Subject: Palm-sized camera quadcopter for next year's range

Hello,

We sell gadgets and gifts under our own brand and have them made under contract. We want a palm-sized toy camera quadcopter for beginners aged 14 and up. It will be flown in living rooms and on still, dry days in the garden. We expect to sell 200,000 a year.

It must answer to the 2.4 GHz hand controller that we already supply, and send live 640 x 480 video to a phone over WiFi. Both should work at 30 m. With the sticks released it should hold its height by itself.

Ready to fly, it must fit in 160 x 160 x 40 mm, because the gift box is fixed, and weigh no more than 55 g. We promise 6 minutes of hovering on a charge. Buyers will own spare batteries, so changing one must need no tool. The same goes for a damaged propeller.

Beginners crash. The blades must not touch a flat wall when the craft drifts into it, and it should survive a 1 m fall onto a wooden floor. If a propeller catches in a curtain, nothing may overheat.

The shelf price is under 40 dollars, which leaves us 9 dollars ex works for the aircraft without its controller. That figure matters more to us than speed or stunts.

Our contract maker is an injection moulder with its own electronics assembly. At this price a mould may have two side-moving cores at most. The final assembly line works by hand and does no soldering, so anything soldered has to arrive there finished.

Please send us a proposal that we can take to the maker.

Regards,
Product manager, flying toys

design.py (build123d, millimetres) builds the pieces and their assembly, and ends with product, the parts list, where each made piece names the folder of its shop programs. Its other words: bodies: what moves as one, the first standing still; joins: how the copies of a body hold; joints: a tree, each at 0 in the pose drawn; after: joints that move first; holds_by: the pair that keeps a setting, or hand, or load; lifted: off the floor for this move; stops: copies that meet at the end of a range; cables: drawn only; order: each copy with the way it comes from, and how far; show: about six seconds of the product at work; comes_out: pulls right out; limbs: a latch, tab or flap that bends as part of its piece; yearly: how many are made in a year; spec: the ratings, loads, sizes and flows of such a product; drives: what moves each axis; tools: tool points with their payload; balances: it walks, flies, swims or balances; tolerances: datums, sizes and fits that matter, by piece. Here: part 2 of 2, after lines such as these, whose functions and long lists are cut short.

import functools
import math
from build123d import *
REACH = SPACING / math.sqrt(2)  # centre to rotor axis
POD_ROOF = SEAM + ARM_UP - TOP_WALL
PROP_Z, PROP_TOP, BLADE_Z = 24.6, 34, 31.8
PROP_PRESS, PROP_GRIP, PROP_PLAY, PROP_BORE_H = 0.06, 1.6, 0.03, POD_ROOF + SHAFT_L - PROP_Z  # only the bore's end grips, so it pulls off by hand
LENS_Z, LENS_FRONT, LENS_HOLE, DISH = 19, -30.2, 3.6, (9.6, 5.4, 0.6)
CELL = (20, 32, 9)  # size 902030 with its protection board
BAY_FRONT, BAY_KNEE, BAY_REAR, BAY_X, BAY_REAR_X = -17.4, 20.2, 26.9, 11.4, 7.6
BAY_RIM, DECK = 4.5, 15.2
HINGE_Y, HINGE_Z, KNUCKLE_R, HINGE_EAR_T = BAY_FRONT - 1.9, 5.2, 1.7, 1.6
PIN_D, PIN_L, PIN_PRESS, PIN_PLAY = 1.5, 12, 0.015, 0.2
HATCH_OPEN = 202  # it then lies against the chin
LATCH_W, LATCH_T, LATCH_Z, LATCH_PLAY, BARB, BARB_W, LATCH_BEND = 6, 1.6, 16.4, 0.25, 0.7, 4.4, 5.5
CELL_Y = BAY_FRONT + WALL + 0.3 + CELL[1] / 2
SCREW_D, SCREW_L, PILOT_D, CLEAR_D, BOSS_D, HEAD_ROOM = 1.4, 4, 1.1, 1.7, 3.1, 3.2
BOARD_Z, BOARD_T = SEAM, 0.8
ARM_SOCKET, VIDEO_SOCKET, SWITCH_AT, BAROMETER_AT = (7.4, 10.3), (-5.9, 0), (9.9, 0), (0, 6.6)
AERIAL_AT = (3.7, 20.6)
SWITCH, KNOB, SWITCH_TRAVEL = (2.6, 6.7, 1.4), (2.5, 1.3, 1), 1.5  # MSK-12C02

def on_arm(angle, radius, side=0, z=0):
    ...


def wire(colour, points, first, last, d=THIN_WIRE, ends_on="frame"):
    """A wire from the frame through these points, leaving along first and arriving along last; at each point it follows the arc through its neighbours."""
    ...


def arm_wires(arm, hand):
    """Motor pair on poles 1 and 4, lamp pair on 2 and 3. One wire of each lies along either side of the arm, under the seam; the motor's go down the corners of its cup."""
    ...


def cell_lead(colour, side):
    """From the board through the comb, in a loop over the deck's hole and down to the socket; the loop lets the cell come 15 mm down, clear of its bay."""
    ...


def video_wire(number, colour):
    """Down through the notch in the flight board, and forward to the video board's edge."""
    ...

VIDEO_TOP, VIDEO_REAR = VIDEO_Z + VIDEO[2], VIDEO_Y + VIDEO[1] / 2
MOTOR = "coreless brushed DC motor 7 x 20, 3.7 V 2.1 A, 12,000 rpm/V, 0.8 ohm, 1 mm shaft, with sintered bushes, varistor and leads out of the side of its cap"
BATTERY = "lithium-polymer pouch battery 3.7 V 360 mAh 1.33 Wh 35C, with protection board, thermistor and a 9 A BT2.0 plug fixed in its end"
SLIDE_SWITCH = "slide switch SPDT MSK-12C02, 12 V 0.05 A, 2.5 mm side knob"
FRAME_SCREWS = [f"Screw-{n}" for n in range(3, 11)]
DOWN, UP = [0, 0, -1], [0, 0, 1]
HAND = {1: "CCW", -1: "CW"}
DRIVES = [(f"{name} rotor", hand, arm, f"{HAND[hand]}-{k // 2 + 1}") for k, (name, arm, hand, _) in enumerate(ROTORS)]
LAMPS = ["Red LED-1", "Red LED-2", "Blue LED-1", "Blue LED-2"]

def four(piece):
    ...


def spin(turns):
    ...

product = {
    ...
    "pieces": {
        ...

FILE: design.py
        **{f"Motor {hand}": {"bought": f"{MOTOR}, {hand}", "material": "steel", "finish": "nickel", "grams": 2.8} for hand in HAND.values()},
        **{f"Motor rotor {hand}": {"bought": f"{MOTOR}, {hand}", "material": "steel", "finish": "copper", "grams": 0.5} for hand in HAND.values()},
        "Battery": {"bought": BATTERY, "finish": "aluminium", "grams": 9.6},
        "Battery plug": {"bought": BATTERY, "material": "PA6", "finish": "white plastic", "grams": 0.2},
        "Battery socket": {"bought": "BT2.0 angled socket, 1 mm pins at 2.0 pitch, 9 A, on a 40 mm lead of AWG 22", "material": "PA6", "finish": "white plastic", "grams": 0.7},
        "Arm plug": {"bought": "Molex Pico-EZmate plug, 4 poles, 2.5 A", "material": "PA6", "finish": "white plastic", "grams": 0.04},
        "Arm socket": {"bought": "Molex Pico-EZmate socket 78171-0004, 2.5 A", "material": "PA6", "finish": "black plastic", "grams": 0.05},
        "Video plug": {"bought": "Molex Pico-EZmate plug, 3 poles, 2.5 A", "material": "PA6", "finish": "white plastic", "grams": 0.03},
        "Video socket": {"bought": "Molex Pico-EZmate socket 78171-0003, 2.5 A", "material": "PA6", "finish": "black plastic", "grams": 0.04},
        "Power switch": {"bought": SLIDE_SWITCH, "material": "steel", "finish": "nickel", "grams": 0.08},
        "Switch knob": {"bought": SLIDE_SWITCH, "material": "PA6", "finish": "white plastic", "grams": 0.01},
        "Camera module": {"bought": "camera module 640 x 480, 8 x 8 holder, with lens and ribbon", "finish": "black plastic", "grams": 0.6},
        "WiFi video board": {"bought": "WiFi video transmitter module 2.4 GHz, 3.7 V 0.8 W, with wire antenna", "finish": "#1d3f8a plastic", "grams": 2.2},
        "Red LED": {"bought": "red 3 mm LED lamp, 2 V 10 mA, legs cropped", "finish": "red plastic", "grams": 0.06},
        "Blue LED": {"bought": "blue 3 mm LED lamp, 2.9 V 10 mA, legs cropped", "finish": "blue plastic", "grams": 0.06},
        "Screw": {"bought": f"TAPPING {SCREW_D}x{SCREW_L}"},
        "Hinge pin": {"bought": f"hinge pin {PIN_D} x {PIN_L}, knurled at one end", "material": "steel", "finish": "nickel"},
    },
    "bodies": {
        "frame": ["Lower shell-1"],
        **{name: [f"Motor rotor {copy}", f"Propeller {copy}"] for name, _, _, copy in DRIVES},
        "hatch": ["Battery hatch-1"],
        "cell": ["Battery-1", "Battery plug-1", "Battery socket-1"],
        "knob": ["Switch knob-1"],
    },
    "joins": [
        # The plugs hold by the friction of their contacts and detents, and pull out again
        *[join for n, (_, _, _, copy) in enumerate(DRIVES, 1) for join in (
            [f"Motor {copy}", "Upper shell-1", "press"], [f"Propeller {copy}", f"Motor rotor {copy}", "press"],
            [f"Guard-{n}", "Lower shell-1", "press"], [f"Guard-{n}", "Lower shell-1", "snap"], [LAMPS[n - 1], "Lower shell-1", "press"],
            [f"Arm socket-{n}", "Flight board-1", "solder"], [f"Arm plug-{n}", f"Arm socket-{n}", "press"])],
        *[[part, "Flight board-1", "solder"] for part in ("Video socket-1", "Power switch-1")],
        ["Video plug-1", "Video socket-1", "press"], ["Battery plug-1", "Battery socket-1", "press"], ["Hinge pin-1", "Lower shell-1", "press"],
        ["Camera module-1", "Nose bezel-1", "glue"],
        # Foam and tape stick by their own adhesive; the foam is drawn whole, without the dent that the barometer makes in it
        ["Barometer foam-1", "Upper shell-1", "glue"], ["Video board tape-1", "Lower shell-1", "glue"], ["WiFi video board-1", "Video board tape-1", "glue"],
    ],
    "joints": [
        *[{"name": name, "type": "hinge", "on": "frame", "moves": name, "at": list(on_arm(arm, REACH, z=POD_ROOF).position), "axis": UP} for name, _, arm, _ in DRIVES],
        {"name": "hatch", "type": "hinge", "on": "frame", "moves": "hatch", "at": [0, HINGE_Y, HINGE_Z], "axis": [-1, 0, 0], "range": [0, HATCH_OPEN],
         "after": {"latch": LATCH_BEND}, "holds_by": ["Battery hatch-1", "Lower shell-1"], "lifted": True},
        # The cell lies loose on the shut hatch, drops out on the socket's lead and is unplugged in the hand
        {"name": "cell", "type": "slide", "on": "frame", "moves": "cell", "at": [0, CELL_Y, BAY_RIM], "axis": DOWN, "range": [0, CELL[2] + 6],
         "after": {"latch": LATCH_BEND, "hatch": HATCH_OPEN}, "holds_by": ["Battery-1", "Battery hatch-1"], "comes_out": True, "lifted": True},
        {"name": "power", "type": "slide", "on": "frame", "moves": "knob", "at": [*SWITCH_AT, BOARD_Z - SWITCH[2] / 2], "axis": [0, 1, 0], "range": [0, SWITCH_TRAVEL],
         "holds_by": ["Switch knob-1", "Power switch-1"]},
    ],
    # The latch bends along its length and bows the hatch a little; here it turns about its root
    "limbs": [{"name": "latch", "of": "Battery hatch-1", "box": [[-LATCH_W, BAY_REAR - 2, BAY_RIM + 0.1], [LATCH_W, BAY_REAR + 2, LATCH_Z + 3]],
               "at": [0, BAY_REAR - LATCH_T / 2, BAY_RIM], "axis": [1, 0, 0], "range": [0, LATCH_BEND]}],
    "stops": [
        *[{"joint": "hatch", "at": end, "between": ["Battery hatch-1", "Lower shell-1"]} for end in (0, HATCH_OPEN)],
        *[{"joint": "power", "at": end, "between": ["Switch knob-1", "Power switch-1"]} for end in (0, SWITCH_TRAVEL)],
    ],
    # Direct drive, with no brake or encoder. Each rotor hovers at 14,900 rpm on 0.7 mN m and 1 A at 70% duty; warm and on a half-spent cell it reaches
    # 18,500 rpm, 1.1 mN m and 1.5 A, and lifts 18.8 g; on a full cell nearly 21,000 rpm and 1.9 A. The peak is the torque at the 2.5 A that the controller allows.
    "drives": [{"joint": name, "by": [f"Motor {copy}", f"Motor rotor {copy}"], "rated": 0.0008, "peak": 0.002, "speed": 21000 * 6, "brake": False} for name, _, _, copy in DRIVES],
    "tools": [{"on": "Camera module-1", "at": [0, LENS_FRONT, LENS_Z], "payload_kg": 0}],
    "balances": True,
    # The core pin holds the propellers' bores to half their press
    "tolerances": {f"Propeller {hand}": {"features": [{"at": [0, 0, PROP_BORE_H - PROP_GRIP / 2], "size": [-PROP_PRESS / 2, PROP_PRESS / 2]}]} for hand in HAND.values()},
    # Rails: VBAT, 3.7 V from the cell through the BT2.0 pair (9 A) and its AWG 22 lead to J1, 3.2 A in hover and up to 7.8 A at full throttle;
    # VSW, the same behind Q6, 0.28 A; +3V3 from U5, 60 mA. The power switch carries only the 40 microamps that pull Q6's gate down.
    # Motors: VBAT and one low-side MOSFET each (Q1 to Q4, 5 A, switched at 96 kHz, with a freewheel diode), on poles 1 and 4 of the arm plugs J2 to J5 (2.5 A).
    # A blocked motor is 0.9 ohm with its leads, MOSFET and shunt; the cell has 0.1 ohm of its own.
    # The controller reads each motor's 20 milliohm shunt on an input of its own and chops the current at 2.5 A, so four blocked motors take 10 A.
    # It stops all four if one draws over 0.7 A for each volt that it is given, for 0.2 s.
    # It also reckons each motor's heat from its current and eases the throttle in time; tests have to set the limit.
    # Lamps: VBAT through a resistor each, switched by Q5, on poles 2 and 3 of the same plugs.
    # Video board: VSW, ground and a serial line on J6, 0.22 A; the camera hangs on its ribbon.
    # Gyro, accelerometer, barometer and radio are on the flight board; there is no stop button, and with the switch off the gates are pulled down.
    "cables": [
        *[one for _, hand, arm, _ in DRIVES for one in arm_wires(arm, hand)],
        cell_lead("red", -1), cell_lead("black", 1),
        *[video_wire(n, colour) for n, colour in enumerate(("red", "black", "yellow"), 1)],
        # Quarter-wave aerials: the radio's under the canopy, the video board's along the deck
        wire("grey", [(*AERIAL_AT, BOARD_Z + BOARD_T), (AERIAL_AT[0], AERIAL_AT[1] - 0.9, 22.9), (AERIAL_AT[0], AERIAL_AT[1] - 3.4, 24), (AERIAL_AT[0], AERIAL_AT[1] - 10, 24.2),
                      (AERIAL_AT[0], AERIAL_AT[1] - 29, 24.2)], UP, (0, -1, 0)),
        wire("grey", [(7, VIDEO_REAR - 0.8, VIDEO_TOP + 0.2), (7.3, VIDEO_REAR - 4, VIDEO_TOP + 0.6), (7.1, -14, VIDEO_TOP + 0.6), (6.8, -23.4, VIDEO_TOP + 0.6)], (0, -1, 0.3), (0, -1, 0)),
    ],
    # All is laid in the lower shell from above and plugged in plain sight; the upper shell is a lid that no wire hangs on
    "order": [
        {"put": ["Lower shell-1"]},
        {"put": four("Foot"), "from": UP, "travel": 24},
        # Each motor, lamp and arm plug is one crimped harness, and the video plug hangs on its board's lead; here they go in one by one
        *[{"put": [f"Motor {copy}", f"Motor rotor {copy}"], "from": UP, "travel": 22} for _, _, _, copy in DRIVES],
        {"put": LAMPS, "from": UP, "travel": 10},
        {"put": ["Video board tape-1"], "from": UP, "travel": 10},
        {"put": ["WiFi video board-1"], "from": UP, "travel": 10},
        {"group": "nose", "steps": [{"put": ["Nose bezel-1"]}, {"put": ["Camera module-1"], "from": [0, 1, 0], "travel": 10}]},
        {"put": ["@nose"], "from": UP, "travel": 15},
        {"group": "board", "steps": [
            {"put": ["Flight board-1"]},
            {"put": [*four("Arm socket"), "Video socket-1"], "from": UP, "travel": 10},
            {"put": ["Power switch-1", "Switch knob-1"], "from": DOWN, "travel": 10}]},
        {"put": ["@board"], "from": UP, "travel": 15},
        {"put": ["Screw-1", "Screw-2"], "from": UP, "travel": 15},
        {"put": [*four("Arm plug"), "Video plug-1"], "from": UP, "travel": 10},
        {"group": "canopy", "steps": [{"put": ["Upper shell-1"]}, {"put": ["Barometer foam-1"], "from": DOWN, "travel": 10}]},
        {"put": ["@canopy"], "from": UP, "travel": 15},
        {"put": FRAME_SCREWS, "from": DOWN, "travel": 22},
        {"put": four("Guard"), "from": DOWN, "travel": 28},
        # The socket hangs out of the bay on its lead, and is pushed on the cell there
        {"group": "pack", "steps": [{"put": ["Battery-1", "Battery plug-1"]}, {"put": ["Battery socket-1"], "from": [0, 1, 0], "travel": 8}]},
        {"put": ["@pack"], "from": DOWN, "travel": 15},
        # The hatch is pinned on open and snaps shut over the cell; here it goes in shut
        {"put": ["Battery hatch-1"], "path": [[0, -0.8, 0], [0, 0, -20]]},
        {"put": ["Hinge pin-1"], "from": [1, 0, 0], "travel": 14},
        {"put": [f"Propeller {copy}" for _, _, _, copy in DRIVES], "from": UP, "travel": 12},
    ],
    "show": [
        {"move": {"power": SWITCH_TRAVEL}, "seconds": 0.5},
        {"light": True, "seconds": 0.5},
        {"move": spin(2), "seconds": 1.5},
        {"move": spin(14), "seconds": 3.5, "steady": True},
    ],
    "spec": {"grams": 44, "size": [148, 148, PROP_TOP], "volts": 3.7, "watts": 11.5, "run_hours": 0.1, "use": "toy"},
}
